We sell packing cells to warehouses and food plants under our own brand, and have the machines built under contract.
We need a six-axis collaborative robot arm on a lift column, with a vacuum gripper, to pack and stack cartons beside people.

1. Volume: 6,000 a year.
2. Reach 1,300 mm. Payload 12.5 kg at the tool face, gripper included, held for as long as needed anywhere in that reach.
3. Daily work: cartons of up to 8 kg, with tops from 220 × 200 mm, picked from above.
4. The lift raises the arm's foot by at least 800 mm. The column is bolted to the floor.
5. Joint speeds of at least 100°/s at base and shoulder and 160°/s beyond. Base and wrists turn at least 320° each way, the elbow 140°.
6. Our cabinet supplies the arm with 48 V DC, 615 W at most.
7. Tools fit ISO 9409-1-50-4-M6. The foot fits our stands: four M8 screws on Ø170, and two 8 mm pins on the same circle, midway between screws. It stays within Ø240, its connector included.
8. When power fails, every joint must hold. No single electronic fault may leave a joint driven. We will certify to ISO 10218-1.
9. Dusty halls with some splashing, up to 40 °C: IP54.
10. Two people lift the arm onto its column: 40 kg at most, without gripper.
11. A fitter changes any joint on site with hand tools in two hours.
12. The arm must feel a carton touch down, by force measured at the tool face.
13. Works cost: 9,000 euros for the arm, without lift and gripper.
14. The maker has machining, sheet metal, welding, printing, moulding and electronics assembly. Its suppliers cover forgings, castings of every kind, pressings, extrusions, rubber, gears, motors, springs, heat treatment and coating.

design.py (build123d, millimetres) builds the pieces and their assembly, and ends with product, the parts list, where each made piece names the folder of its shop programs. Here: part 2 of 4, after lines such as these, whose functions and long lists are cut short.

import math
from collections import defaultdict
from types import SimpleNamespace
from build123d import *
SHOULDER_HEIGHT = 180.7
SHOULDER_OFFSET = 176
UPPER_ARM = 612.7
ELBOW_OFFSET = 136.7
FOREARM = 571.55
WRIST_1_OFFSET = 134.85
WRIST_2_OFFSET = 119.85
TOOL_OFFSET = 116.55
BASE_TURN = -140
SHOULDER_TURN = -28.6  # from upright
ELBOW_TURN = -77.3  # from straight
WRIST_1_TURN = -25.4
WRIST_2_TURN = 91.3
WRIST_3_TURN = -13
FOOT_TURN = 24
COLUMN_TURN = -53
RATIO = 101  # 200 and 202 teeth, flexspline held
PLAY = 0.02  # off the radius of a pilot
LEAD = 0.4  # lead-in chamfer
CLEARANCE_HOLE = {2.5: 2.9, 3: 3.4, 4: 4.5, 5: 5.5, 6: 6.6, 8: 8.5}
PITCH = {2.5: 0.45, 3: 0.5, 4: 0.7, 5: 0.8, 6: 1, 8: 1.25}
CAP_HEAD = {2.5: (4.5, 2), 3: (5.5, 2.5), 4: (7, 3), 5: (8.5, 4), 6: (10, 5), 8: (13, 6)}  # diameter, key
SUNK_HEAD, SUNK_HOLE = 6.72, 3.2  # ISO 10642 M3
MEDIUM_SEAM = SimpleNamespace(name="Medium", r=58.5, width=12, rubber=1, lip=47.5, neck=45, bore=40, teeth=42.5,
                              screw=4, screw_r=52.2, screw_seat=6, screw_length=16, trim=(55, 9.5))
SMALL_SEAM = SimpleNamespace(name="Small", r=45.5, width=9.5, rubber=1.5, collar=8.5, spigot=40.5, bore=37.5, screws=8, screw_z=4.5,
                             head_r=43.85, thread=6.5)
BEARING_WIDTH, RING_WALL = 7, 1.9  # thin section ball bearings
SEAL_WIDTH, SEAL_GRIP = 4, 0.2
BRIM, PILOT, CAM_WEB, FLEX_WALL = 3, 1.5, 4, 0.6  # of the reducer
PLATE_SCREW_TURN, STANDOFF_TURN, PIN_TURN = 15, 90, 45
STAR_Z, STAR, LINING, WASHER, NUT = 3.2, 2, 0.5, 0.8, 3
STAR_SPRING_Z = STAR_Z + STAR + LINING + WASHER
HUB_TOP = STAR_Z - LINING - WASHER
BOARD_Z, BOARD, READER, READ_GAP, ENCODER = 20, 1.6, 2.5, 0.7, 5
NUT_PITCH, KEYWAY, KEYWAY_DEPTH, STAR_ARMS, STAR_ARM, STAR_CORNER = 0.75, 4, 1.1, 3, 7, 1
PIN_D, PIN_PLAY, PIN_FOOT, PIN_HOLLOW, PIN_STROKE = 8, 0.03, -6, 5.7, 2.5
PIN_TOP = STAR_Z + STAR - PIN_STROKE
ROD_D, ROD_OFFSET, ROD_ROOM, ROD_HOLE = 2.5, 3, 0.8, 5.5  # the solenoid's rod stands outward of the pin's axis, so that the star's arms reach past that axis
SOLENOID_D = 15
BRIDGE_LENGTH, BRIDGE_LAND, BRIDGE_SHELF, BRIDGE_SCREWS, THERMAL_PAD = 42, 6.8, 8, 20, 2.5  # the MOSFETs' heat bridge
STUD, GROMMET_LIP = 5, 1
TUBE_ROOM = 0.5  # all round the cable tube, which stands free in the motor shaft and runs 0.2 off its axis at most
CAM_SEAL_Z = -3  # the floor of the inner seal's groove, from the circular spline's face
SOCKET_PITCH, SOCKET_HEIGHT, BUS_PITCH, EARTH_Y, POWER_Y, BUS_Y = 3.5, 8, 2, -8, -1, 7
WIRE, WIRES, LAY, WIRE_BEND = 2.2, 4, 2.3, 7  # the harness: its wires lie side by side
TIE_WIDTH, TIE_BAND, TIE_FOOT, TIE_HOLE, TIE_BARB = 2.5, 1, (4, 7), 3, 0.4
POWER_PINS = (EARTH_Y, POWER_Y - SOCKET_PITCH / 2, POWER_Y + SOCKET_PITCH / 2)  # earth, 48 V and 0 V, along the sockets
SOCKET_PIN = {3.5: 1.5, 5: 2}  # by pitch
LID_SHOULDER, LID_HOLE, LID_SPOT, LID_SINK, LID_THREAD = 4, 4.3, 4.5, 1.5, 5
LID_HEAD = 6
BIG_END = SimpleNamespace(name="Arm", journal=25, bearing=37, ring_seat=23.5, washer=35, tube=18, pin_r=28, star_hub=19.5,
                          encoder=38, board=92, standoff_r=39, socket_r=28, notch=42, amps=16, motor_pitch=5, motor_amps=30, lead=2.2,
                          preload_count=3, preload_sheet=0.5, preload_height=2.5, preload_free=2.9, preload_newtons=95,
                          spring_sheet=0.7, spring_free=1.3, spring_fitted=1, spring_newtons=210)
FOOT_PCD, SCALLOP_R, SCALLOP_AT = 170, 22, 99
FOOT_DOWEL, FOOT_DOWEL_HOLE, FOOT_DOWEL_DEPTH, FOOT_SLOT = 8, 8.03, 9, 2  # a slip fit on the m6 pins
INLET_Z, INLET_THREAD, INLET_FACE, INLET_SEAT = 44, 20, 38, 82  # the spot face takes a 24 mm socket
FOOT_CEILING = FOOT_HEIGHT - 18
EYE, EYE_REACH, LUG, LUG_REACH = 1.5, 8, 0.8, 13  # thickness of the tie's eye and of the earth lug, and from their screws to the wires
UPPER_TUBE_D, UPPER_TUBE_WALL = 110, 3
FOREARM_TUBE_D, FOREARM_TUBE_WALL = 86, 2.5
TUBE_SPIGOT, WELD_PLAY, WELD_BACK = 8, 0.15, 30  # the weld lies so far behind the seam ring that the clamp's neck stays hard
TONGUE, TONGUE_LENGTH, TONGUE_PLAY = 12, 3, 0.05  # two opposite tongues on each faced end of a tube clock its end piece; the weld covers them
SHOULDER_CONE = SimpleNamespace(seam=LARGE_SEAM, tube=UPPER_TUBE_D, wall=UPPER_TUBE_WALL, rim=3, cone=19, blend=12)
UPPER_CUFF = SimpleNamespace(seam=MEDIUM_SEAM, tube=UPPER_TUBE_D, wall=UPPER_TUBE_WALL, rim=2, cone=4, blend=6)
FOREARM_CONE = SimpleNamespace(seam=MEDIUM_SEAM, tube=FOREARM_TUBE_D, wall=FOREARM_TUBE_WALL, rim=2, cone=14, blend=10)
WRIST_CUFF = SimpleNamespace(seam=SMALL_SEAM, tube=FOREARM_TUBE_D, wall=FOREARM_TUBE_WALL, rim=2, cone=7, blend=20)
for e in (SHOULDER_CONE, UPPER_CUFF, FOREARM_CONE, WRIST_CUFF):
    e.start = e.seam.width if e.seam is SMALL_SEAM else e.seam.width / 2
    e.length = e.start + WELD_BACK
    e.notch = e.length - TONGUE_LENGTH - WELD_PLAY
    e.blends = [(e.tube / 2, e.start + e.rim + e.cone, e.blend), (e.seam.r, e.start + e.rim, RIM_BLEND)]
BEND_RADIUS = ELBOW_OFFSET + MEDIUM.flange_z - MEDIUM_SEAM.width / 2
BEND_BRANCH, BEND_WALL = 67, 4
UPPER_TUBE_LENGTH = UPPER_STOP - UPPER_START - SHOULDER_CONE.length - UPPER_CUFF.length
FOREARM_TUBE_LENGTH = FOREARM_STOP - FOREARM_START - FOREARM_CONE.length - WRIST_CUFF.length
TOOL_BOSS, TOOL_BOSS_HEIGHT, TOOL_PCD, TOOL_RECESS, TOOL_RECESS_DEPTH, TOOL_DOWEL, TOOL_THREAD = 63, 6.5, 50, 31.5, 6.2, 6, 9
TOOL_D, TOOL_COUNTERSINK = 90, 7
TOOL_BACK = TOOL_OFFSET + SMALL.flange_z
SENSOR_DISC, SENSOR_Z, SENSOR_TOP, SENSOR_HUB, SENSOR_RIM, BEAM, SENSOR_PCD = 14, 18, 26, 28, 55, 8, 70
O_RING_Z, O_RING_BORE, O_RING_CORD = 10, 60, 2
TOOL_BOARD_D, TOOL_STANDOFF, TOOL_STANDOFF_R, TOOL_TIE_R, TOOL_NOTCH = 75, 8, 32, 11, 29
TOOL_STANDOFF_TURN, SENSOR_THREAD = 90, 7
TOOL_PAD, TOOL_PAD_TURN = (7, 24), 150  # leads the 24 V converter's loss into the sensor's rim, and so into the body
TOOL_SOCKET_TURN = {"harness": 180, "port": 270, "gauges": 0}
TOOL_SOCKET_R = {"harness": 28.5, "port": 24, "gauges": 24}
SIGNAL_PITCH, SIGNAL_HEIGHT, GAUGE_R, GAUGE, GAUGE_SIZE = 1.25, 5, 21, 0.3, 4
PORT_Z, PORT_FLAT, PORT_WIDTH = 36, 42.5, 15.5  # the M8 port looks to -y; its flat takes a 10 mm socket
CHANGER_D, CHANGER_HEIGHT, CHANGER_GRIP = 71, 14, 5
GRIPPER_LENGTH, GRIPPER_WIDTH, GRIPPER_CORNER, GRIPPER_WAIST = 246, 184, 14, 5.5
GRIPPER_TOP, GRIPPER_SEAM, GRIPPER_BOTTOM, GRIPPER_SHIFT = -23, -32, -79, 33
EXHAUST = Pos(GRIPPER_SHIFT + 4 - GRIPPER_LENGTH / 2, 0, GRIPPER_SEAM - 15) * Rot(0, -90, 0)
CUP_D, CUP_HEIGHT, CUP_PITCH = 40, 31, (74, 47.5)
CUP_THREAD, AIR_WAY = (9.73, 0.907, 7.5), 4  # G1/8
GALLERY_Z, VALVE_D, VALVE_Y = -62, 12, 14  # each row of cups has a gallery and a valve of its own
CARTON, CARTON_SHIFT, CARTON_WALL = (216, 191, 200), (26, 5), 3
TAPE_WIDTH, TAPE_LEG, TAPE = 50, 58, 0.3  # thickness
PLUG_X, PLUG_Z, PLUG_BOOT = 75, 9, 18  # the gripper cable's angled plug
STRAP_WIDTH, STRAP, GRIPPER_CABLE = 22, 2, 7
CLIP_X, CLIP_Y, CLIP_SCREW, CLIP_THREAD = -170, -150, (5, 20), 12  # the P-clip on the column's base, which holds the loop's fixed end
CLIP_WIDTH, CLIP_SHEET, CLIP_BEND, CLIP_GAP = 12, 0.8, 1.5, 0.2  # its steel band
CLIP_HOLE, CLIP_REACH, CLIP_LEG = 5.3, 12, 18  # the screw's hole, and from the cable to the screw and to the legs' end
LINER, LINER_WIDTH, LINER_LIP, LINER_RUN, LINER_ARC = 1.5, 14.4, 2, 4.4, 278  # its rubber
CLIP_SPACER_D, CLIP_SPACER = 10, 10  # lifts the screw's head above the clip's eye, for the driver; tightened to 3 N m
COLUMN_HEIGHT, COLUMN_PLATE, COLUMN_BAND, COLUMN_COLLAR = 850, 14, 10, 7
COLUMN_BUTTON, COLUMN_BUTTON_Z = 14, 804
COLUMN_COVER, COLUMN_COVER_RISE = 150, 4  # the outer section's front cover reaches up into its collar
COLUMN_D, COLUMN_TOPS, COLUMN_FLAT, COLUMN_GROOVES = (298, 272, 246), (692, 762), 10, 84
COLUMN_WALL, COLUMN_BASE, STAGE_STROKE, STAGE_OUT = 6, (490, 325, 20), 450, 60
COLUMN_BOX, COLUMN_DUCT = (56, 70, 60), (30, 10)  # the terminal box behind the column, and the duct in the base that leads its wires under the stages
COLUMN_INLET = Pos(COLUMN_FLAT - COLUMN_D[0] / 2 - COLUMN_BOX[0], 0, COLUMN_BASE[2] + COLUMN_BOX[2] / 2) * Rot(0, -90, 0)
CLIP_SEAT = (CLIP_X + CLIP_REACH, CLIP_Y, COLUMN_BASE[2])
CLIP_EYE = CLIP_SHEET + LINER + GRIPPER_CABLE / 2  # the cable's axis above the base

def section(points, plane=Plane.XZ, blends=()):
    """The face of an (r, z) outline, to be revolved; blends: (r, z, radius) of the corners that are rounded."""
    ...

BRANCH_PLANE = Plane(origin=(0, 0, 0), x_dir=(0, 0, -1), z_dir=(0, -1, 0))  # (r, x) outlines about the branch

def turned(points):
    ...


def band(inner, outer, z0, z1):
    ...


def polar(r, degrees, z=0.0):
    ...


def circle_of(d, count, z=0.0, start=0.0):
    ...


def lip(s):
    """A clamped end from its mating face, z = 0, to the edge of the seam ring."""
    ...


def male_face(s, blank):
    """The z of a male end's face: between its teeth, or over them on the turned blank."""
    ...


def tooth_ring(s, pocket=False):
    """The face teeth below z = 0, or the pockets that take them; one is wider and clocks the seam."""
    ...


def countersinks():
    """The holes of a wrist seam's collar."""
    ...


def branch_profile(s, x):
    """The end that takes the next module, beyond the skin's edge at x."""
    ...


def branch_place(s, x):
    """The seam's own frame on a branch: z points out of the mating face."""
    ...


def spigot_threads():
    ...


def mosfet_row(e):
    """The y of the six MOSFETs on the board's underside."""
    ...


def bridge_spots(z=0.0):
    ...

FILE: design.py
def tube_end_profile(e, blank=False):
    """From the mating face, z = 0, to the spigot that enters the tube."""
    s, spigot = e.seam, e.tube / 2 - e.wall - WELD_PLAY
    bore, face, waist = spigot - 3, male_face(s, blank), e.start + e.rim + e.cone
    outside = [(s.r, e.start), (s.r, e.start + e.rim), (e.tube / 2, waist), (e.tube / 2, e.length), (spigot, e.length),
               (spigot, e.length + TUBE_SPIGOT, 0.8), (bore, e.length + TUBE_SPIGOT, 0.5)]
    if s is SMALL_SEAM:
        return [(s.spigot - s.thread + 0.5, 0, 0.5), (s.spigot - PLAY, 0, LEAD), (s.spigot - PLAY, e.start), *outside,
                (bore, e.start + 4), (s.spigot - s.thread + 0.5, e.start)]
    return [(s.teeth, face), (s.lip, face), *lip(s)[1:], *outside, (bore, waist), (s.teeth, e.start + 3)]


def tube_end(e):
    with BuildPart() as end:
        revolve(section(tube_end_profile(e), blends=e.blends), Axis.Z)
        with BuildSketch(Plane.XY.offset(e.notch)):
            Rectangle(2 * e.seam.r, TONGUE)
        extrude(amount=e.length, mode=Mode.SUBTRACT)
        if e.seam is SMALL_SEAM:
            add(spigot_threads(), mode=Mode.SUBTRACT)
        else:
            add(tooth_ring(e.seam))
    return end.part


def make_shoulder_cone():
    return tube_end(SHOULDER_CONE)


def make_upper_cuff():
    return tube_end(UPPER_CUFF)


def make_forearm_cone():
    return tube_end(FOREARM_CONE)


def make_wrist_cuff():
    return tube_end(WRIST_CUFF)


def arm_tube(d, wall, length):
    """Its faces at z = 0 and length square the two ends, and its tongues clock them."""
    with BuildPart() as tube:
        revolve(section(band(d / 2 - wall, d / 2, -TONGUE_LENGTH, length + TONGUE_LENGTH), Plane.YZ), Axis.Z)
        for face in (-Plane.XY, Plane.XY.offset(length)):
            with BuildSketch(face):
                Circle(d)
                Rectangle(2 * d, TONGUE - 2 * TONGUE_PLAY, mode=Mode.SUBTRACT)
            extrude(amount=TONGUE_LENGTH, mode=Mode.SUBTRACT)
    return tube.part


def make_upper_tube():
    return arm_tube(UPPER_TUBE_D, UPPER_TUBE_WALL, UPPER_TUBE_LENGTH)


def make_forearm_tube():
    return arm_tube(FOREARM_TUBE_D, FOREARM_TUBE_WALL, FOREARM_TUBE_LENGTH)


def bend_body(r):
    """A quarter turn from -z to +x, and the straight up to the seam ring."""
    with BuildPart() as body:
        with BuildSketch(Plane.XY.offset(-BEND_RADIUS).rotated((0, 0, 180))):
            Circle(r)
        revolve(axis=Axis((BEND_RADIUS, 0, -BEND_RADIUS), (0, 1, 0)), revolution_arc=90)
        extrude(body.faces().sort_by(Axis.X)[-1], amount=BEND_BRANCH - BEND_RADIUS)
    return body.part


BEND_ENDS = ((Rot(0, 90, 0), BEND_RADIUS), (Location(), BEND_BRANCH))


def bend_room():
    s = MEDIUM_SEAM
    with BuildPart() as room:
        add(bend_body(s.r - BEND_WALL))
        for turn, x in BEND_ENDS:  # leaves the two flanges
            revolve(turn * section(band(s.bore, s.r - 1, x - BEND_WALL, x + 1), BRANCH_PLANE), Axis.X.located(turn), mode=Mode.SUBTRACT)
    return room.part


def make_elbow_bend():
    s = MEDIUM_SEAM
    with BuildPart() as bend:
        add(bend_body(s.r))
        add(bend_room(), mode=Mode.SUBTRACT)
        for turn, x in BEND_ENDS:
            revolve(turn * section(branch_profile(s, x), BRANCH_PLANE), Axis.X.located(turn))
            with Locations(turn * branch_place(s, x)):
                add(tooth_ring(s, pocket=True), mode=Mode.SUBTRACT)
    return bend.part


# ================================================================ tool end
TOOL_BORE = SENSOR_PCD + 7
PORT = Pos(0, -PORT_FLAT, PORT_Z) * Rot(90, 0, 0)
TOOL_TIE = Rot(0, 0, TOOL_SOCKET_TURN["harness"]) * Pos(TOOL_TIE_R, 0)
TOOL_PAD_PLACE = Rot(0, 0, TOOL_PAD_TURN) * Pos((SENSOR_RIM + TOOL_PAD[0] + 1) / 2, 0, SENSOR_TOP)
GAUGE_PLACES = (Pos(GAUGE_R, 0, SENSOR_TOP), Pos(GAUGE_R - 1, BEAM / 2, (SENSOR_Z + SENSOR_TOP) / 2) * Rot(-90, 0, 0))


def tool_body_profile():
    s, hole = SMALL_SEAM, TOOL_BOSS / 2 + 0.25
    return [(hole, TOOL_BOSS_HEIGHT, 0.3), (TOOL_D / 2, TOOL_BOSS_HEIGHT, 2), (TOOL_D / 2, TOOL_BACK), *branch_profile(s, TOOL_BACK)[1:],
            (s.spigot, TOOL_BACK), (TOOL_BORE / 2, TOOL_BACK, LEAD), (TOOL_BORE / 2, SENSOR_Z), (hole, SENSOR_Z, 0.6)]


def make_tool_body():
    with BuildPart() as body:
        revolve(section(tool_body_profile()), Axis.Z)
        with Locations((0, 0, TOOL_BACK)):
            add(countersinks(), mode=Mode.SUBTRACT)
        with BuildSketch(Plane.XY.offset(SENSOR_Z)):
            with PolarLocations(SENSOR_PCD / 2, 6):
                Circle(1.5)
        extrude(amount=-SENSOR_THREAD, mode=Mode.SUBTRACT)
        with Locations(PORT):
            Box(TOOL_D, PORT_WIDTH, 5, align=(Align.CENTER, Align.CENTER, Align.MIN), mode=Mode.SUBTRACT)
            Hole(4, 8)  # M8 x 0.5
    return body.part


def sensor_profile():
    boss, root, rim = TOOL_BOSS / 2, O_RING_BORE / 2 + 0.15, TOOL_BORE / 2 - PLAY
    return [(0, TOOL_RECESS_DEPTH), (TOOL_RECESS / 2, TOOL_RECESS_DEPTH), (TOOL_RECESS / 2, 0, 0.5), (boss, 0, 0.8),
            (boss, O_RING_Z - 1.3), (root, O_RING_Z - 1.3), (root, O_RING_Z + 1.3), (boss, O_RING_Z + 1.3),
            (boss, SENSOR_DISC), (SENSOR_HUB / 2, SENSOR_DISC), (SENSOR_HUB / 2, SENSOR_Z), (rim, SENSOR_Z, LEAD), (rim, SENSOR_TOP, LEAD), (0, SENSOR_TOP)]


def sensor_windows():
    """Four windows leave four beams between hub and rim."""
    with BuildSketch() as windows:
        Circle(SENSOR_RIM / 2)
        Circle(SENSOR_HUB / 2 + 1, mode=Mode.SUBTRACT)
        for turn in (0, 90):
            Rectangle(TOOL_D, BEAM, rotation=turn, mode=Mode.SUBTRACT)
        fillet(windows.vertices(), 3.2)
    return windows.sketch


def make_tool_flange():
    with BuildPart() as flange:
        revolve(section(sensor_profile()), Axis.Z)
        extrude(Pos(0, 0, SENSOR_Z) * sensor_windows(), amount=SENSOR_TOP - SENSOR_Z, mode=Mode.SUBTRACT)
        with Locations(Rot(180, 0, 0)):
            with PolarLocations(TOOL_PCD / 2, 4, 45):
                CounterSinkHole(3, TOOL_COUNTERSINK / 2, TOOL_THREAD, 90)
            with PolarLocations(TOOL_PCD / 2, 1, 90):
                CounterSinkHole(TOOL_DOWEL / 2, TOOL_COUNTERSINK / 2, TOOL_RECESS_DEPTH, 90)
        with Locations((0, 0, SENSOR_TOP)):
            with PolarLocations(SENSOR_PCD / 2, 6):
                Hole(CLEARANCE_HOLE[3] / 2, SENSOR_TOP - SENSOR_Z + 1)
            with PolarLocations(TOOL_STANDOFF_R, 3, TOOL_STANDOFF_TURN):
                Hole(1.5, SENSOR_TOP - SENSOR_Z + 1)
    return flange.part


def make_tool_board():
    with BuildPart() as board:
        with BuildSketch():
            Circle(TOOL_BOARD_D / 2)
            with Locations((0, -TOOL_NOTCH - 10)):  # room for the port and the gauges' leads
                RectangleRounded(22, 20, 2, mode=Mode.SUBTRACT)
            with PolarLocations(TOOL_STANDOFF_R, 3, TOOL_STANDOFF_TURN):
                Circle(1.6, mode=Mode.SUBTRACT)
            with Locations(*[Rot(0, 0, TOOL_SOCKET_TURN["harness"]) * Pos(TOOL_SOCKET_R["harness"], y) for y in POWER_PINS]):
                Circle(SOCKET_PIN[SOCKET_PITCH] / 2, mode=Mode.SUBTRACT)
            with Locations(TOOL_TIE):
                Circle(TIE_HOLE / 2, mode=Mode.SUBTRACT)
        extrude(amount=BOARD)
    return board.part


# ================================================================ bought pieces
def socket_screw(outline, key, depth):
    """A screw from its outline, with a hexagon socket in its top."""
    with BuildPart() as screw:
        revolve(section(outline), Axis.Z)
        with BuildSketch(Plane.XY.offset(outline[-1][1])):
            RegularPolygon(key / 2, 6, major_radius=False)
        extrude(amount=-depth, mode=Mode.SUBTRACT)
    return screw.part


def cap_screw(d, length):
    head, key = CAP_HEAD[d]
    return socket_screw([(0, -length), (d / 2, -length, 0.3), (d / 2, 0), (head / 2, 0), (head / 2, d, d / 10), (0, d)], key, 0.55 * d)


def button_screw(length):
    return socket_screw([(0, -length), (1.5, -length, 0.3), (1.5, 0), (2.85, 0), (2.85, 0.3), (2.3, 1.1), (1.3, 1.65), (0, 1.65)], 2, 1)


def shoulder_screw(length):
    shoulder, head, tip = LID_SHOULDER / 2, LID_HEAD / 2, -length - LID_THREAD
    return socket_screw([(0, tip), (1.5, tip, 0.3), (1.5, -length), (shoulder, -length), (shoulder, 0),
                         (head, 0), (head, 0.3), (2.4, 1.1), (1.3, 1.65), (0, 1.65)], 2, 1.2)


def sunk_screw(length):
    return socket_screw([(0, -length), (1.5, -length, 0.3), (1.5, 1.5 - SUNK_HEAD / 2), (SUNK_HEAD / 2, 0), (0, 0)], 2, 1.3)


def set_screw(length):
    return socket_screw([(0, -length), (1.5, -length, 0.35), (1.5, 0), (0, 0)], 1.5, 1.5)


def dowel(d, length):
    return turned([(0, 0), (d / 2, 0, 0.5), (d / 2, length, 0.5), (0, length)])


def standoff(length):
    with BuildPart() as post:
        with BuildSketch():
            RegularPolygon(2.75, 6, major_radius=False)
        extrude(amount=length)
        Cylinder(1.5, STUD, align=(Align.CENTER, Align.CENTER, Align.MAX))
        with Locations((0, 0, length)):
            Hole(1.5, STUD + 0.4)
    return post.part


def ball_track(r):
    """The inner ring's groove, in which the balls run."""
    middle = BEARING_WIDTH / 2
    return [(r, middle - 1.4), (r - 0.7, middle - 0.7), (r - 0.7, middle + 0.7), (r, middle + 1.4)]


def bearing_inner(bore):
    r = bore / 2 + RING_WALL
    return turned([(bore / 2, 0, 0.3), (r, 0), *ball_track(r), (r, BEARING_WIDTH), (bore / 2, BEARING_WIDTH, 0.3)])


def bearing_outer(bore, outside):
    """The outer ring with its balls and shields."""
    r, shield, w = outside / 2, bore / 2 + RING_WALL + 0.03, BEARING_WIDTH
    return turned([(shield, 0.4), (r - RING_WALL, 0.4), (r - RING_WALL, 0), (r, 0, 0.3), (r, w, 0.3), (r - RING_WALL, w), (r - RING_WALL, w - 0.4),
                   (shield, w - 0.4), *reversed(ball_track(shield))])


def lip_seal(shaft, outside):
    r, R, w = shaft / 2, outside / 2, SEAL_WIDTH
    return turned([(r + 0.6, 0), (R, 0, 0.3), (R, w, 0.3), (R - 1, w), (R - 1, 1), (r + 1.6, 1), (r + 1.6, w - 0.5), (r + 0.6, w - 0.5), (r - SEAL_GRIP, w - 1.3)])


def wave_washer(inner, outer, sheet, height):
    def wave(radius):
        rise = (height - sheet) / 2
        return Edge.make_spline([polar(radius, a, rise + rise * math.cos(math.radians(4 * a))) for a in range(0, 360, 10)], periodic=True)

    with BuildPart() as washer:
        extrude(Face.make_surface_from_curves(wave(inner / 2), wave(outer / 2)), amount=sheet, dir=(0, 0, 1))
    return washer.part


def preload_washer(e):
    return wave_washer(e.bearing - 3.6, e.bearing - 0.4, e.preload_sheet, e.preload_height - (e.preload_count - 1) * e.preload_sheet)


def star_spring(e):
    inner, outer, cone = e.journal / 2 + 0.15, e.washer / 2, e.spring_fitted - e.spring_sheet
    return turned([(inner, cone), (outer - 0.3, 0), (outer, 0), (outer, e.spring_sheet), (inner + 0.3, e.spring_fitted), (inner, e.spring_fitted)])


def brake_lining(e):
    return turned(band(e.journal / 2 + 0.3, e.washer / 2, 0, LINING))


def grommet(e):
    r = e.tube / 2 - 1
    return turned([(r - 0.7, 5), (r + 0.15, 5, 0.3), (r + 0.15, 0), (r + 1.5, 0), (r + 1.5, -GROMMET_LIP), (r - 0.7, -GROMMET_LIP, 0.7)])


def brake_nut(e):
    r = e.journal / 2 + 3.5
    with BuildPart() as nut:
        with BuildSketch():
            Circle(r)
            Circle(e.journal / 2, mode=Mode.SUBTRACT)
            with PolarLocations(r, 4, 45):
                Rectangle(3, 3, mode=Mode.SUBTRACT)
        extrude(amount=NUT)
    return nut.part


def raceway(m, gap):
    """The line between the crossed roller bearing's rings, round the rollers."""
    r, middle, roller = m.race / 2 + gap, m.seat - BRIM - m.roller_width / 2, m.screw - 1.5
    return [(r, middle - roller), (r + roller, middle), (r, middle + roller)]


def drilled_ring(m, outline, pcd):
    with BuildPart() as ring:
        revolve(section(outline), Axis.Z)
        with Locations((0, 0, m.seat)):
            with PolarLocations(pcd / 2, m.screws):
                Hole(CLEARANCE_HOLE[m.screw] / 2)
    return ring.part


def roller_outer_ring(m):
    r, top = m.race / 2 + 0.05, m.seat - BRIM
    low = top - m.roller_width
    return drilled_ring(m, [(r, top), (m.bore / 2 - PLAY, top), (m.bore / 2 - PLAY, low, LEAD), (r, low), *raceway(m, 0.05)], m.ring_pcd)


def roller_thread(m):
    return m.flange_screw - m.flange_grip - m.spline_width + 1.5


def roller_inner_ring(m):
    low, top = m.spline_z + m.spline_width, m.seat - BRIM - 0.8
    with BuildPart() as ring:
        revolve(section([(m.pitch_d / 2 + 1.5, top), (m.pitch_d / 2 + 1.5, low), (m.race / 2, low), *raceway(m, 0), (m.race / 2, top)]), Axis.Z)
        with Locations((0, 0, low)):
            with PolarLocations(m.spline_pcd / 2, m.screws):
                Cylinder(m.screw / 2, 2 * roller_thread(m), mode=Mode.SUBTRACT)
    return ring.part


def circular_spline(m):
    r, z, top = m.pitch_d / 2, m.spline_z, m.spline_z + m.spline_width
    return drilled_ring(m, [(r, z + 2), (r + 2, z + 2), (r + 2, z, LEAD), (m.spline / 2, z, LEAD), (m.spline / 2, top), (r, top)], m.spline_pcd)


def flexspline(m):
    r, low, brim = m.pitch_d / 2 - 0.1, m.spline_z + 2.2, m.race / 2 + 0.5
    return drilled_ring(m, [(r - FLEX_WALL, low), (r, low), (r, m.seat - 1 - FLEX_WALL), (brim, m.seat - 1 - FLEX_WALL), (brim, m.seat - BRIM),
                            (m.bore / 2 - PLAY, m.seat - BRIM), (m.bore / 2 - PLAY, m.seat, 0.6), (brim, m.seat), (brim, m.seat - 1),
                            (r - FLEX_WALL, m.seat - 1)], m.ring_pcd)

def wave_generator(m):
    r, low, top = m.pitch_d / 2 - FLEX_WALL - 0.2, m.spline_z + 2.5, m.spline_z + m.spline_width
    bore, heads, web, hub = m.end.tube / 2 + TUBE_ROOM, (m.cam_pcd + CAP_HEAD[m.cam_screw[0]][0]) / 2 + 0.5, m.shaft_z - CAM_WEB, m.journal / 2 + PLAY
    nose, tip = m.cam_seal[0] / 2, m.spline_z + CAM_SEAL_Z + 1
    with BuildPart() as cam:
        revolve(section([(bore, web), (heads, web), (heads, tip), (nose, tip, LEAD), (nose, low),
                         (r - 5, low), (r - 5, low + 1), (r - 1, low + 1), (r - 1, low), (r, low), (r, top),
                         (hub + 3, top), (hub + 3, m.shaft_z + 4), (hub, m.shaft_z + 4, LEAD), (hub, m.shaft_z), (bore, m.shaft_z)]), Axis.Z)
        with Locations((0, 0, m.shaft_z)):
            with PolarLocations(m.cam_pcd / 2, 4):
                Hole(CLEARANCE_HOLE[m.cam_screw[0]] / 2)
    return cam.part


def stator(m):
    return turned([(m.air_gap / 2, 0), (m.stator / 2, 0, 0.3), (m.stator / 2, m.stack, 0.3), (m.air_gap / 2, m.stack)])


def end_winding(m):
    inner, outer = m.air_gap / 2 + 1, m.stator / 2 - 2.8
    return turned([(inner, 0), (outer, 0), (outer, m.winding, 1.5), (inner, m.winding, 1.5)])


def magnet_rotor(m):
    r = m.air_gap / 2 - 0.6
    with BuildPart() as rotor:
        with BuildSketch():
            Circle(r)
            Circle(m.rotor / 2, mode=Mode.SUBTRACT)
            with PolarLocations(r, 10, 18):  # gaps between the magnets
                Rectangle(4, 1.2, mode=Mode.SUBTRACT)
        extrude(amount=m.stack)
        chamfer([e for e in rotor.edges().filter_by(GeomType.CIRCLE) if e.is_closed], 0.3)
    return rotor.part


def encoder_ring(e, bore):
    with BuildPart() as ring:
        revolve(section([(bore / 2, 0, 0.3), (e.encoder / 2, 0), (e.encoder / 2, ENCODER), (bore / 2, ENCODER)]), Axis.Z)
        with BuildSketch(Plane.ZX):
            with Locations((ENCODER / 2, 0)):
                Circle(1.5)
        extrude(amount=e.encoder, mode=Mode.SUBTRACT)
    return ring.part


def block(length, width, height):
    with BuildPart() as piece:
        Box(length, width, height, align=(Align.CENTER, Align.CENTER, Align.MIN))
    return piece.part


def connector(poles, pitch=SOCKET_PITCH, height=SOCKET_HEIGHT):
    with BuildPart() as plug:
        Box(6, poles * pitch + 1, height - 2, align=(Align.CENTER, Align.CENTER, Align.MIN))
        Box(4.4, poles * pitch, height, align=(Align.CENTER, Align.CENTER, Align.MIN))
        with Locations((3, 0, 2)):
            Box(2, 3, height - 2.5, align=(Align.CENTER, Align.CENTER, Align.MIN))
    return plug.part


def port_plug():
    """Two rows of four, small enough to pass the tool connector's thread."""
    with BuildPart() as plug:
        Box(5, 4 * SIGNAL_PITCH + 2, SIGNAL_HEIGHT - 2, align=(Align.CENTER, Align.CENTER, Align.MIN))
        Box(3.4, 4 * SIGNAL_PITCH + 0.6, SIGNAL_HEIGHT, align=(Align.CENTER, Align.CENTER, Align.MIN))
    return plug.part


def tie_post(height):
    """A cable tie on its stand-off, closed round wires that run along x at that height."""
    across = (WIRES - 1) * LAY + WIRE
    with BuildPart() as tie:
        Box(*TIE_FOOT, EYE, align=(Align.CENTER, Align.CENTER, Align.MIN))
        with BuildSketch(Plane.YZ):
            Rectangle(5, height, align=(Align.CENTER, Align.MIN))
            with Locations((-across / 2 - 1, height - 1.5)):  # the ratchet head
                Rectangle(3, 4)
            with Locations((0, height)):
                SlotOverall(across + 2 * TIE_BAND, WIRE + 2 * TIE_BAND)
                SlotOverall(across, WIRE, mode=Mode.SUBTRACT)
        extrude(amount=TIE_WIDTH / 2, both=True)
    return tie.part


def snap_tie(height):
    """Its split arrowhead snaps through the board."""
    stem, barb, tip = TIE_HOLE / 2 - 0.1, TIE_HOLE / 2 + TIE_BARB, -BOARD - 2.5
    with BuildPart() as tie:
        revolve(section([(0, 0), (stem, 0), (stem, -BOARD), (barb, -BOARD), (barb, -BOARD - 0.3), (1, tip), (0, tip)]), Axis.Z)
        Box(2 * barb, 1, -tip, align=(Align.CENTER, Align.CENTER, Align.MAX), mode=Mode.SUBTRACT)
        add(tie_post(height))
    return tie.part


def eye_tie():
    """Screwed to the post in the foot."""
    with BuildPart() as tie:
        with BuildSketch():
            SlotCenterPoint((EYE_REACH / 2, 0), (0, 0), 8)
            Circle(CLEARANCE_HOLE[3] / 2, mode=Mode.SUBTRACT)
        extrude(amount=EYE)
        with Locations((EYE_REACH, 0, 0)):
            add(tie_post(FOOT_CEILING - BOARD_Z - INLET_Z))
    return tie.part


def earth_lug():
    with BuildPart() as lug:
        with BuildSketch():
            Circle(4)
            Rectangle(LUG_REACH, 3, align=(Align.MIN, Align.CENTER))
            Circle(2.15, mode=Mode.SUBTRACT)
        extrude(amount=LUG)
        with BuildSketch(Plane.YZ.offset(LUG_REACH)):  # the crimped barrel
            with Locations((0, WIRE)):
                Circle(1.8)
        extrude(amount=-5)
    return lug.part


def solenoid():
    stop = 8 + PIN_STROKE
    return turned([(3.05, 0), (SOLENOID_D / 2, 0), (SOLENOID_D / 2, 14, 0.5), (3.05, 14), (3.05, stop), (4.6, stop), (4.6, 5), (3.05, 5)])


def plunger():
    tip = PIN_TOP - BOARD_Z - BOARD
    return turned([(0, tip), (ROD_D / 2, tip, 0.25), (ROD_D / 2, 1), (3, 1), (3, 5), (4.4, 5), (4.4, 8), (3, 8), (3, 15, 0.5), (0, 15)])


def panel_connector(thread, flats, nut, tail, nose, length):
    """A round receptacle that screws into its wall, z = 0."""
    with BuildPart() as socket:
        revolve(section([(0, -tail), (thread / 2, -tail, 0.4), (thread / 2, 0), (nose / 2, 0.5), (nose / 2, length, 0.3), (nose / 2 - 1, length),
                         (nose / 2 - 1, nut + 1), (0, nut + 1)]), Axis.Z)
        with BuildSketch():
            RegularPolygon(flats / 2, 6, major_radius=False)
        extrude(amount=nut)
    return socket.part


def tool_connector():
    with BuildPart() as socket:
        add(panel_connector(8, 10, 2, 5, 8, 8))
        with BuildSketch(Plane.XY.offset(3)):
            with Locations((0, 0), *circle_of(3.8, 7)):
                Circle(0.35)
        extrude(amount=4.5)
    return socket.part


def o_ring():
    with BuildPart() as ring:
        Torus((O_RING_BORE + O_RING_CORD) / 2, O_RING_CORD / 2)
    return ring.part


def tool_changer():
    with BuildPart() as changer:
        revolve(section([(0, -CHANGER_HEIGHT), (CHANGER_D / 2 - 3, -CHANGER_HEIGHT), (CHANGER_D / 2 - 3, -10.5), (CHANGER_D / 2, -10.5), (CHANGER_D / 2, 0, 1),
                         (TOOL_RECESS / 2 - PLAY, 0), (TOOL_RECESS / 2 - PLAY, 3, 0.5), (0, 3)]), Axis.Z)
        with Locations(Pos(0, 0, -CHANGER_HEIGHT) * Rot(180, 0, 0)):
            with PolarLocations(TOOL_PCD / 2, 4, 45):
                CounterBoreHole(CLEARANCE_HOLE[6] / 2, 5.5, CHANGER_HEIGHT - CHANGER_GRIP, CHANGER_HEIGHT)
        with PolarLocations(TOOL_PCD / 2, 1, 270):
            Hole(TOOL_DOWEL / 2 + PLAY, 4.5)
    return changer.part


CUP_ROWS = [GRIPPER_SHIFT + (i - 1.5) * CUP_PITCH[0] for i in range(4)]
CUP_SPOTS = [(x, (j - 1.5) * CUP_PITCH[1], GRIPPER_BOTTOM) for x in CUP_ROWS for j in range(4)]
VALVE_LENGTH = GRIPPER_SEAM - GALLERY_Z - AIR_WAY - 2


def gripper_plan(z, inset=0.0):
    with BuildSketch(Plane.XY.offset(z)) as plan:
        with Locations((GRIPPER_SHIFT, 0)):
            RectangleRounded(GRIPPER_LENGTH - 2 * inset, GRIPPER_WIDTH - 2 * inset, GRIPPER_CORNER - inset / 2)
    return plan.sketch.face()


def gripper_body():
    waist = GRIPPER_SEAM - 18
    with BuildPart() as body:
        extrude(gripper_plan(GRIPPER_SEAM), amount=waist - GRIPPER_SEAM)
        loft([gripper_plan(waist - 5 * k, GRIPPER_WAIST * (1 - math.cos(k * math.pi / 4)) / 2) for k in range(5)])
        extrude(gripper_plan(waist - 20, GRIPPER_WAIST), amount=GRIPPER_BOTTOM - waist + 20)
        fillet(body.faces().sort_by(Axis.Z)[0].edges(), 2)
        with Locations(*CUP_SPOTS):
            Cylinder(CUP_THREAD[0] / 2, 2 * CUP_THREAD[2] + 4, mode=Mode.SUBTRACT)
        with Locations(EXHAUST * Pos(0, 0, 4)):
            CounterBoreHole(CUP_THREAD[0] / 2, 10.5, 4, CUP_THREAD[2] + 6)
            Hole(AIR_WAY / 2 + 1, CUP_ROWS[-1] - EXHAUST.position.X + AIR_WAY)  # the main line; the unit's pump lies in it
        with Locations(*CUP_SPOTS):
            Cylinder(AIR_WAY / 2, GALLERY_Z - GRIPPER_BOTTOM, align=(Align.CENTER, Align.CENTER, Align.MIN), mode=Mode.SUBTRACT)
        with Locations(*[(x, 0, GALLERY_Z) for x in CUP_ROWS]):
            Box(AIR_WAY + 1, 3 * CUP_PITCH[1] + AIR_WAY + 1, 2 * AIR_WAY, mode=Mode.SUBTRACT)
        with Locations(*[(x, VALVE_Y, GRIPPER_SEAM) for x in CUP_ROWS]):
            CounterBoreHole(AIR_WAY / 2, VALVE_D / 2, VALVE_LENGTH, GRIPPER_SEAM - GALLERY_Z)
        with BuildSketch(Plane.XZ):
            with Locations(*[(x, EXHAUST.position.Z) for x in CUP_ROWS]):
                Circle(AIR_WAY / 2)
        extrude(amount=-VALVE_Y, mode=Mode.SUBTRACT)
    return body.part


def gripper_valve():
    """A channel's valve, open when its side port looks to -y; the unit's own drive turns it."""
    port = EXHAUST.position.Z - GRIPPER_SEAM
    with BuildPart() as valve:
        revolve(section([(0, 0), (VALVE_D / 2, 0), (VALVE_D / 2, -VALVE_LENGTH, LEAD), (AIR_WAY / 2 + 0.5, -VALVE_LENGTH),
                         (AIR_WAY / 2 + 0.5, port + AIR_WAY), (0, port + AIR_WAY)]), Axis.Z)
        with BuildSketch(Plane.XZ):
            with Locations((0, port)):
                Circle(AIR_WAY / 2)
        extrude(amount=VALVE_D, mode=Mode.SUBTRACT)
    return valve.part


def gripper_cover():
    """The black top, with the socket that latches on the changer."""
    with BuildPart() as cover:
        extrude(gripper_plan(GRIPPER_SEAM), amount=GRIPPER_TOP - GRIPPER_SEAM)
        fillet(cover.faces().sort_by(Axis.Z)[-1].edges(), 4)
        revolve(section([(0, GRIPPER_TOP), (CHANGER_D / 2, GRIPPER_TOP), (CHANGER_D / 2, -11), (CHANGER_D / 2 - 3, -11),
                         (CHANGER_D / 2 - 3, -CHANGER_HEIGHT), (0, -CHANGER_HEIGHT)]), Axis.Z)
        with Locations((PLUG_X, 0, GRIPPER_TOP)):
            Hole(4, 7)
    return cover.part


def gripper_plug():
    with BuildPart() as plug:
        revolve(section([(0, -6), (4, -6, LEAD), (4, 0), (6, 0), (6, PLUG_Z + 6, 1), (0, PLUG_Z + 6)]), Axis.Z)
        with BuildSketch(Plane.XZ):
            with Locations((0, PLUG_Z)):
                Circle(GRIPPER_CABLE / 2 + 1)
        extrude(amount=-PLUG_BOOT)
    return plug.part


def exhaust_silencer():
    d, _, length = CUP_THREAD
    return socket_screw([(AIR_WAY / 2, -length), (d / 2, -length, 0.5), (d / 2, 0), (7, 0), (7, 3.5, 1), (AIR_WAY / 2, 3.5)], 5, 3)


def suction_cup():
    (d, _, length), r, h = CUP_THREAD, CUP_D / 2, CUP_HEIGHT
    return turned([(AIR_WAY / 2, length), (d / 2, length, 0.5), (d / 2, 0), (7, 0), (7, -3), (10, -4), (10, -12), (r, -20), (r, -22), (r - 6, -26), (r, 1 - h), (r, -h),
                   (r - 2, -h), (r - 8.5, -26), (r - 2.5, -21), (7, -13), (AIR_WAY / 2, -13)])


def carton():
    with BuildPart() as box:
        Box(*CARTON)
        with Locations(*[(0, 0, side * ((CARTON[2] - TAPE_LEG) / 2 + TAPE)) for side in (-1, 1)]):  # tape along the flaps and over both ends
            Box(CARTON[0] + 2 * TAPE, TAPE_WIDTH, TAPE_LEG)
        Box(*(size - 2 * CARTON_WALL for size in CARTON), mode=Mode.SUBTRACT)
        with Locations((0, 0, -CARTON[2] / 2)):  # where the flaps meet
            Box(CARTON[0], 2, CARTON_WALL, mode=Mode.SUBTRACT)
    return box.part


def strap(tube):
    """A band round a tube and over the cable, which lies toward +x."""
    with BuildPart() as piece:
        for grow, mode in ((STRAP, Mode.ADD), (0, Mode.SUBTRACT)):
            big, small, apart = tube / 2 + grow, GRIPPER_CABLE / 2 + grow, (tube + GRIPPER_CABLE) / 2
            turn = math.degrees(math.acos((big - small) / apart))
            (x0, y0, _), (x1, y1, _) = polar(big, turn), polar(small, turn)
            with BuildSketch():
                with BuildLine():
                    ThreePointArc((x0, y0), (-big, 0), (x0, -y0))
                    Line((x0, -y0), (apart + x1, -y1))
                    ThreePointArc((apart + x1, -y1), (apart + small, 0), (apart + x1, y1))
                    Line((apart + x1, y1), (x0, y0))
                make_face()
            extrude(amount=STRAP_WIDTH / 2, both=True, mode=mode)
    return piece.part


def clip_band():
    """A P-clip's band, closed; the cable runs along y, and the screw stands toward +x."""
    r, bend, upper = CLIP_EYE - CLIP_SHEET / 2, CLIP_BEND + CLIP_SHEET / 2, 1.5 * CLIP_SHEET + CLIP_GAP
    fall = math.degrees(math.asin((CLIP_EYE - upper - bend) / (r + bend)))
    knee = polar(r + bend, fall)[0]
    with BuildPart() as clip:
        with BuildLine(Plane.XZ) as path:
            Line((CLIP_LEG, CLIP_SHEET / 2), (0, CLIP_SHEET / 2))
            CenterArc((0, CLIP_EYE), r, -90, -270 - fall)
            CenterArc((knee, upper + bend), bend, 180 - fall, 90 + fall)
            Line((knee, upper), (CLIP_LEG, upper))
        with BuildSketch(Plane(origin=(CLIP_LEG, 0, CLIP_SHEET / 2), x_dir=(0, 1, 0), z_dir=(-1, 0, 0))):
            Rectangle(CLIP_WIDTH, CLIP_SHEET)
        sweep(path=path.line)
        with Locations((CLIP_REACH, 0)):
            Hole(CLIP_HOLE / 2)
        fillet(clip.edges().filter_by(Axis.Z).group_by(Axis.X)[-1], 0.4 * CLIP_WIDTH)
    return clip.part


def clip_liner():
    """A rubber channel that grips the band's edges; the screw presses its lips flat on the base."""
    with BuildPart() as liner:
        with BuildSketch(Plane.YZ) as channel:
            with Locations((0, LINER / 2)):
                Rectangle(LINER_WIDTH, LINER + 2 * CLIP_SHEET)
            with Locations((0, CLIP_SHEET / 2)):
                Rectangle(CLIP_WIDTH + 0.1, CLIP_SHEET + 0.1, mode=Mode.SUBTRACT)
            Rectangle(CLIP_WIDTH - 2 * LINER_LIP, CLIP_SHEET, align=(Align.CENTER, Align.MAX), mode=Mode.SUBTRACT)
        extrude(amount=LINER_RUN)
        revolve(channel.sketch, Axis((0, 0, CLIP_EYE), (0, 1, 0)), LINER_ARC)
        split(bisect_by=Plane.XY)
    return liner.part


def clip_spacer():
    return turned([(r, z, 0.2) for r, z in band(CLIP_HOLE / 2, CLIP_SPACER_D / 2, 0, CLIP_SPACER)])


def column_plan(d, z):
    """Round, with two flats."""
    with BuildSketch(Plane.XY.offset(z)) as plan:
        Circle(d / 2)
        Rectangle(d - 2 * COLUMN_FLAT, 2 * d, mode=Mode.INTERSECT)
    return plan.sketch.face()


def cover_top(grow=0.0):
    z = COLUMN_TOPS[0] - COLUMN_COLLAR
    with BuildPart() as top:
        extrude(column_plan(COLUMN_D[0] + grow, z) - column_plan(COLUMN_D[0] - COLUMN_WALL, z), amount=COLUMN_COVER_RISE, dir=(0, 0, 1))
        with Locations((COLUMN_D[0] / 2, 0, z)):
            Box(COLUMN_COVER, COLUMN_COVER, 2 * COLUMN_COLLAR, mode=Mode.INTERSECT)
    return top.part


def column_section(k):
    """Outer, middle or inner tube of the lift; its motor, screws and guides are inside the unit."""
    d, low = COLUMN_D[k], COLUMN_BASE[2] + k * STAGE_OUT
    top = COLUMN_HEIGHT - COLUMN_PLATE if k == 2 else COLUMN_TOPS[k] - COLUMN_COLLAR
    with BuildPart() as tube:
        extrude(column_plan(d, low), amount=top - low)
        with Locations((0, 0, low)):
            with GridLocations(d - 2 * COLUMN_FLAT, COLUMN_GROOVES, 2, 2):
                Box(3, 3, top - low, align=(Align.CENTER, Align.CENTER, Align.MIN), mode=Mode.SUBTRACT)
        if k:  # guide shoe
            extrude(column_plan(COLUMN_D[k - 1] - 2 * COLUMN_WALL - 0.2, low), amount=40)
        extrude(column_plan(d - 2 * COLUMN_WALL, low), amount=top - low, mode=Mode.SUBTRACT)
        if k == 0:
            add(cover_top())
            Box(*COLUMN_BASE, align=(Align.CENTER, Align.CENTER, Align.MIN))
            with GridLocations(COLUMN_BASE[0] - 50, COLUMN_BASE[1] - 50, 2, 2):
                Hole(9)
            (length, width, height), back, upright = COLUMN_BOX, COLUMN_INLET.position.X, (Align.MIN, Align.CENTER, Align.MIN)
            with Locations((back, 0, low)):
                Box(length, width, height, align=upright)
            with Locations((back + COLUMN_WALL, 0, (low - COLUMN_DUCT[1]) / 2)):
                Box(length - COLUMN_WALL, width - 2 * COLUMN_WALL, height + COLUMN_WALL, align=upright, mode=Mode.SUBTRACT)
                Box(-back - COLUMN_WALL, *COLUMN_DUCT, align=upright, mode=Mode.SUBTRACT)
            with Locations((0, 0, low)):
                Hole(COLUMN_DUCT[0], (low + COLUMN_DUCT[1]) / 2)
            with Locations(COLUMN_INLET):
                Hole(INLET_THREAD / 2, COLUMN_WALL)
            with Locations(CLIP_SEAT):
                Hole(CLIP_SCREW[0] / 2, CLIP_THREAD)
        if k == 2:
            extrude(column_plan(d + 9, top), amount=COLUMN_PLATE)
            fillet(tube.faces().sort_by(Axis.Z)[-1].edges(), 3)
            extrude(column_plan(d + 4, top) - column_plan(d - COLUMN_WALL, top), amount=-COLUMN_BAND, dir=(0, 0, 1))
            for across, z, height in ((d + 9, top, COLUMN_PLATE), (d + 4, top - COLUMN_BAND, COLUMN_BAND)):  # the panel's seams run out at the top
                with Locations((0, 0, z)), GridLocations(across - 2 * COLUMN_FLAT, COLUMN_GROOVES, 2, 2):
                    Box(3, 3, height, align=(Align.CENTER, Align.CENTER, Align.MIN), mode=Mode.SUBTRACT)
            with BuildSketch(Plane.YZ.offset(d / 2 - COLUMN_FLAT)):  # the seam round the flush button
                with Locations((0, COLUMN_BUTTON_Z)):
                    Circle(COLUMN_BUTTON / 2 + 1)
                    Circle(COLUMN_BUTTON / 2, mode=Mode.SUBTRACT)
            extrude(amount=-1, mode=Mode.SUBTRACT)
            with Locations(Pos(0, 0, COLUMN_HEIGHT) * Rot(0, 0, FOOT_TURN - COLUMN_TURN)):
                with PolarLocations(FOOT_PCD / 2, 4, 45):
                    Hole(4, COLUMN_PLATE)
                with PolarLocations(FOOT_PCD / 2, 2):
                    Hole(FOOT_DOWEL / 2, 9)
    return tube.part


def column_collar(k):
    with BuildPart() as collar:
        extrude(column_plan(COLUMN_D[k] + 4, COLUMN_TOPS[k]), amount=-COLUMN_COLLAR)
        chamfer(collar.faces().sort_by(Axis.Z)[-1].edges(), 2)
        extrude(column_plan(COLUMN_D[k + 1] + 0.2, COLUMN_TOPS[k]), amount=-COLUMN_COLLAR, mode=Mode.SUBTRACT)
        if k == 0:
            add(cover_top(COLUMN_WALL), mode=Mode.SUBTRACT)
    return collar.part


COLUMN = Rot(0, 0, COLUMN_TURN)
FOOT = Pos(0, 0, COLUMN_HEIGHT) * Rot(0, 0, FOOT_TURN)
BASE = Pos(0, 0, COLUMN_HEIGHT + SHOULDER_HEIGHT) * Rot(0, 0, BASE_TURN)
SHOULDER = BASE * Pos(SHOULDER_OFFSET, 0, 0) * Rot(0, 90, 0) * Rot(0, 0, 180 + SHOULDER_TURN)
ELBOW = SHOULDER * Pos(UPPER_ARM, 0, 0) * Rot(0, 0, 180)
BEND = ELBOW * Pos(0, 0, -ELBOW_OFFSET) * Rot(0, 0, 180 + ELBOW_TURN)
WRIST_1 = BEND * Pos(FOREARM, 0, 0) * Rot(0, 180, 0)
WRIST_2 = WRIST_1 * Pos(0, 0, -WRIST_1_OFFSET) * Rot(0, 0, 180 + WRIST_1_TURN) * Rot(0, -90, 0)
WRIST_3 = WRIST_2 * Pos(0, 0, -WRIST_2_OFFSET) * Rot(0, 0, WRIST_2_TURN) * Rot(0, -90, 0)
TOOL = WRIST_3 * Pos(0, 0, -TOOL_OFFSET) * Rot(0, 0, WRIST_3_TURN)
FLIP = Rot(180, 0, 0)
X, Y, Z = Vector(1, 0, 0), Vector(0, 1, 0), Vector(0, 0, 1)

PLACES, BODIES, BOUGHT = defaultdict(list), defaultdict(list), {}
JOINS, JOINTS, COUPLES, STOPS, SPRINGS, DRIVES, ORDER, CLOSING = [], [], [], [], [], [], [], []


def point(frame, *xyz):
    return [round(v, 4) for v in (frame * Pos(*xyz)).position]


def way(frame, direction):
    return [round(v, 8) for v in (frame * Pos(direction)).position - frame.position]


def fit_all(piece, body, places):
    """Sets copies of a piece on a body, and gives their names."""
    names = [f"{piece}-{len(PLACES[piece]) + k + 1}" for k in range(len(places))]
    PLACES[piece] += places
    BODIES[body] += names
    return names


def fit(piece, body, place):
    return fit_all(piece, body, [place])[0]


def buy(piece, name, **words):
    BOUGHT[piece] = {"bought": name, **words}
    return piece


def put(names, frame, direction, travel):
    return {"put": [names] if isinstance(names, str) else names, "from": way(frame, direction), "travel": travel}


def tapped(d, spots, depth, pitch=None, male=False):
    return [{"male": male, "d": d, "pitch": pitch or PITCH[d], "from": [x, y, z], "to": [x, y, z + depth]} for x, y, z in spots]


def cap_screws(d, length, body, places, locked=False):
    return fit_all(buy(f"Cap screw M{d}x{length}" + ", thread lock" * locked, f"ISO4762 M{d}x{length}"), body, places)


def button_screws(length, body, places):
    return fit_all(buy(f"Button screw M3x{length}", f"ISO7380 M3x{length}", finish="stainless steel"), body, places)


def lid_screw(length, body, place):
    name = f"button head socket shoulder screw, shoulder {LID_SHOULDER} x {length}, thread 3 mm x {LID_THREAD} with nylon patch, stainless"
    return fit(buy(f"Shoulder screw {LID_SHOULDER}x{length}", name, material="stainless steel", finish="stainless steel", grams=round(0.1 * length + 0.5, 1),
                   threads=tapped(3, [(0, 0, -length)], -LID_THREAD, male=True)), body, place)


def standoffs(length, body, places):
    threads = tapped(3, [(0, 0, 0)], -STUD, male=True) + tapped(3, [(0, 0, length)], -STUD - 0.4)
    return fit_all(buy(f"Standoff M3x{length}", f"male-female hexagon standoff M3 x {length} + {STUD}, 5.5 across flats", material="steel",
                       finish="zinc steel", grams=0.2 * length, threads=threads), body, places)


def ball_bearing(bore, outside, place, inner_body, outer_body):
    size, name = f"{bore}x{outside}", f"thin section ball bearing {bore} x {outside} x {BEARING_WIDTH}, radial, shielded, clearance C3"
    words = dict(material="bearing steel", finish="bright steel")
    return [fit(buy(f"Bearing {size} inner ring", name, grams=0.35 * bore, **words), inner_body, place),
            fit(buy(f"Bearing {size} outer ring", name, grams=0.5 * bore, **words), outer_body, place)]


def board_socket(piece, poles, pitch, amps, finish, body, place):
    name = f"keyed latching board socket with plug, {poles} poles, {pitch} mm pitch, {amps} A"
    return fit(buy(piece, name, material="PA6", finish=f"{finish} plastic", grams=round(0.04 * poles * pitch ** 2, 1)), body, place)


def harness_connectors(body, place):
    """Supply, bus with its screen, and earth have a plug each; one behind the other they pass the cable tubes."""
    return [board_socket("Harness connector", 2, SOCKET_PITCH, 16, "black", body, place * Pos(0, POWER_Y, 0)),
            board_socket("Bus connector", 3, BUS_PITCH, 2, "white", body, place * Pos(0, BUS_Y, 0)),
            board_socket("Earth connector", 1, SOCKET_PITCH, 16, "green", body, place * Pos(0, EARTH_Y, 0))]


def harness_ties(piece, fixing, body, places):
    name = f"stand-off cable tie {TIE_WIDTH} mm, releasable, heat stabilised, with {fixing}"
    return fit_all(buy(piece, name, material="PA6", finish="white plastic", grams=0.5), body, places)


def motor_connector(e):
    return "Arm motor connector" if e is BIG_END else "Motor connector"


def fit_motor(joint, m, frame, case, housing_copy):
    """Stator, rotor, bearings and rear plate, all from the lid's side."""
    e, rotor, at = m.end, f"{joint} rotor", lambda z: frame * Pos(0, 0, z)
    motor = (f"frameless torque motor {m.stator} x {m.stack}, bore {m.rotor}, {m.motor_torque[0]} N m lasting, {m.motor_torque[1]} at peak, 48 V, "
             "10 poles, wound for {} N m/A rms, {} ohm, {} mH".format(*m.coil))
    stack = fit(buy(f"{m.name} motor stator", motor, material="laminated silicon steel", finish="steel", grams=0.5 * m.motor_grams), case, at(m.stack_z))
    coils = fit_all(buy(f"{m.name} motor winding", motor, material="copper, potted", finish="copper", grams=0.12 * m.motor_grams), case,
                    [at(m.stack_z) * FLIP, at(m.stack_z + m.stack)])
    magnets = fit(buy(f"{m.name} motor rotor", motor, material="steel ring with neodymium magnets", finish="nickel", grams=0.26 * m.motor_grams), rotor, at(m.stack_z))
    seal = fit(buy(f"{m.name} shaft seal", f"shaft seal {m.journal} x {m.shaft_seal} x {SEAL_WIDTH}", material="rubber NBR", finish="black rubber", grams=3),
               case, at(m.seat + 1 + SEAL_WIDTH) * FLIP)
    shaft = fit(f"{m.name} motor shaft", rotor, frame)
    front = ball_bearing(m.journal, m.bearing, at(m.bearing_z), rotor, case)
    rear = ball_bearing(e.journal, e.bearing, at(m.rear_z), rotor, case)
    name = f"wave spring washer for {e.bearing} mm bore, {e.preload_sheet} thick, {e.preload_free} high when free, {e.preload_newtons} N as fitted"
    preload = fit_all(buy(f"{e.name} preload washer", name, material="spring steel", finish="bright steel", grams=round(1.3 * e.preload_sheet, 1), flexible=True),
                      case, [at(m.rear_z + BEARING_WIDTH + k * e.preload_sheet) for k in range(e.preload_count)])
    plate, guide = fit(f"{m.name} rear plate", case, frame), fit("Brake pin guide", case, frame * Pos(polar(e.pin_r, PIN_TURN, m.top)))
    screws = cap_screws(*m.plate_screw, case, [frame * Pos(p) for p in circle_of(m.plate_pcd, 4, m.top, PLATE_SCREW_TURN)])
    # Seals are drawn at nominal size; their interference is the oversize that they are sold with
    JOINS.extend([[seal, housing_copy, "press"], [stack, housing_copy, "glue"], [magnets, shaft, "glue"],
                  [front[0], shaft, "press"], [rear[0], shaft, "press"], [guide, plate, "press"]])
    steps = [put(seal, frame, Z, 130), put([stack, *coils], frame, Z, 130),
             {"group": rotor, "steps": [{"put": [shaft]}, put(magnets, frame, Z, 80), put(front, frame, -Z, 60), put(rear, frame, Z, 50)]},
             put(f"@{rotor}", frame, Z, 170), *(put(washer, frame, Z, 90) for washer in preload),
             {"group": f"{joint} plate", "steps": [{"put": [plate]}, put(guide, frame, Z, 20)]}, put(f"@{joint} plate", frame, Z, 90), put(screws, frame, Z, 90)]
    return steps, stack, magnets, shaft


def fit_reducer(joint, m, frame, case, output, out, housing_copy, sense):
    """Reducer, seal, output flange and cable tube, all from the output side."""
    # A catalogue gear set of the high-torque series, without input covers; its cam's hub is made to drawing
    name = (f"strain wave reducer, hollow unit {m.frame}, 100 to 1, high-torque hat type with crossed roller bearing, "
            "{} N m at 2000 rpm, {} average, {} peak, {} momentary".format(*m.gear_torque))
    part = lambda piece, share, **words: buy(f"{m.name} {piece}", name, material="alloy steel", grams=share * m.reducer_grams, **words)
    threads = tapped(m.screw, circle_of(m.spline_pcd, m.screws, m.spline_z + m.spline_width), roller_thread(m))
    hat = fit(part("flexspline", 0.08, finish="blackened steel"), case, frame)
    cam = fit(part("wave generator", 0.12, finish="bright steel"), f"{joint} rotor", frame)
    unit = [hat, cam, fit(part("crossed roller outer ring", 0.35, finish="grey steel"), case, frame),
            fit(part("crossed roller inner ring", 0.31, finish="bright steel", threads=threads), out, output),
            fit(part("circular spline", 0.14, finish="grey steel"), out, output)]
    ring_screws = cap_screws(m.screw, m.ring_screw, case, [frame * Pos(p) * FLIP for p in circle_of(m.ring_pcd, m.screws, m.seat - BRIM - m.roller_width)])
    cam_screws = cap_screws(*m.cam_screw, f"{joint} rotor", [frame * Pos(p) * FLIP for p in circle_of(m.cam_pcd, 4, m.shaft_z - CAM_WEB)], locked=True)
    seal = fit(buy(f"{m.name} output seal", f"shaft seal {m.spline} x {m.bore + 1} x {SEAL_WIDTH}, made to order", material="rubber NBR", finish="black rubber",
                   grams=m.bore / 8), case, frame * Pos(0, 0, m.spline_z + 0.5))
    flange = fit(f"{m.shell} output flange", out, output * Pos(0, 0, m.flange_z))
    inner_seal = fit(buy(f"{m.name} cam seal", f"shaft seal {m.cam_seal[0]} x {m.cam_seal[1]} x {SEAL_WIDTH}", material="rubber NBR", finish="black rubber",
                         grams=3), out, output * Pos(0, 0, m.spline_z + CAM_SEAL_Z))
    tube = fit(f"{m.name} cable tube", out, output * Pos(0, 0, m.tube_z))
    screws = cap_screws(m.screw, m.flange_screw, out, [output * Pos(p) * FLIP for p in circle_of(m.spline_pcd, m.screws, m.spline_z - m.flange_grip)])
    guard = buy(f"{m.end.name} cable grommet", f"rubber cable grommet for a {m.end.tube - 2} mm hole", material="rubber NBR", finish="black rubber", grams=0.3)
    guards = fit_all(guard, out, [output * Pos(0, 0, m.tube_z - 1), output * Pos(0, 0, m.tube_z + m.tube_length) * FLIP])
    JOINS.extend([[seal, housing_copy, "press"], [inner_seal, flange, "press"], [tube, flange, "press"], *([name, tube, "press"] for name in guards)])
    CLOSING.append(put(guards[1], frame, Z, 60))
    COUPLES.append({"follows": f"{joint} rotor", "drive": joint, "ratio": sense * RATIO, "between": [cam, hat if sense < 0 else unit[-1]], "unit": True})
    return [put(unit, frame, -Z, 70), put(ring_screws + cam_screws, frame, -Z, 70), put(seal, frame, -Z, 40),
            {"group": f"{joint} output", "steps": [{"put": [flange]}, put([tube, inner_seal], frame, Z, 120), put(guards[0], frame, -Z, 30)]},
            put(f"@{joint} output", frame, -Z, 160), put(screws, frame, -Z, 60)]


def fit_clutch(joint, m, frame, shaft):
    """The lined star between two keyed washers, pressed by disc springs under a nut."""
    # With the star against its pin, the nut is set until the shaft slips at 4.3, 1.9 or 0.7 N m, and is then locked. That holds 430, 190 and 70 N m at
    # the joint without the gear's friction; with it, and with a lining that grips 40% harder, a stop stays under the reducer's momentary torque
    e, rotor, wheel, at = m.end, f"{joint} rotor", f"{joint} brake star", lambda z: frame * Pos(0, 0, m.top + z)
    hub = fit(f"{m.name} brake hub", rotor, frame * Pos(0, 0, m.rear_z + BEARING_WIDTH))
    washers = fit_all(f"{e.name} friction washer", rotor, [at(HUB_TOP), at(STAR_SPRING_Z - WASHER)])
    star = fit(f"{e.name} brake star", wheel, at(STAR_Z))
    name = f"dry friction lining {e.washer} x {e.journal + 0.6} x {LINING}, friction 0.35 on steel"
    linings = fit_all(buy(f"{e.name} brake lining", name, material="phenolic friction material", finish="brown plastic", grams=0.4), wheel,
                      [at(STAR_Z - LINING), at(STAR_Z + STAR)])
    name = f"disc spring {e.washer} x {e.journal} x {e.spring_sheet}, {e.spring_free} high when free, {e.spring_newtons} N as fitted, made to order"
    discs = fit_all(buy(f"{e.name} star spring", name, material="spring steel", finish="blackened steel", grams=round(0.13 * e.journal * e.spring_sheet, 1),
                        flexible=True), rotor, [at(STAR_SPRING_Z + k * e.spring_sheet) for k in range(m.star_springs)])
    nut = fit(buy(f"{e.name} brake nut, thread lock", f"slotted round nut M{e.journal} x {NUT_PITCH}, {NUT} thick", material="steel", finish="zinc steel",
                  grams=0.28 * e.journal, threads=tapped(e.journal, [(0, 0, 0)], NUT, NUT_PITCH)), rotor, frame * Pos(0, 0, m.nut_z))
    JOINS.extend([[hub, shaft, "glue"], *([lining, star, "glue"] for lining in linings)])
    JOINTS.append({"name": f"{joint} brake slip", "type": "hinge", "on": rotor, "moves": wheel, "at": point(at(STAR_Z), 0, 0, STAR / 2),
                   "axis": way(frame, Z), "holds_by": [washers[1], linings[1]]})
    return [{"group": wheel, "steps": [{"put": [star]}, put(linings[0], frame, -Z, 10), put(linings[1], frame, Z, 10)]},
            *(put(piece, frame, Z, 80) for piece in (hub, washers[0], f"@{wheel}", washers[1], *discs, nut))]


def fit_heat_bridge(place, case):
    """Leads the MOSFETs' loss into the rear plate, and so into the housing."""
    bridge = fit("Heat bridge", case, place)
    screws = cap_screws(3, 14, case, [place * Pos(p) for p in bridge_spots(BRIDGE_SHELF)])
    pad = fit(buy("Thermal pad", f"soft thermal gap pad {BRIDGE_LENGTH} x {BRIDGE_LAND} x {THERMAL_PAD}, 6 W/mK", material="silicone", finish="pink rubber", grams=2),
              case, place * Pos(0, mosfet_row(BIG_END), BOARD_Z - THERMAL_PAD))
    JOINS.append([pad, bridge, "glue"])
    return [put(names, place, Z, 80) for names in (bridge, screws, pad)]
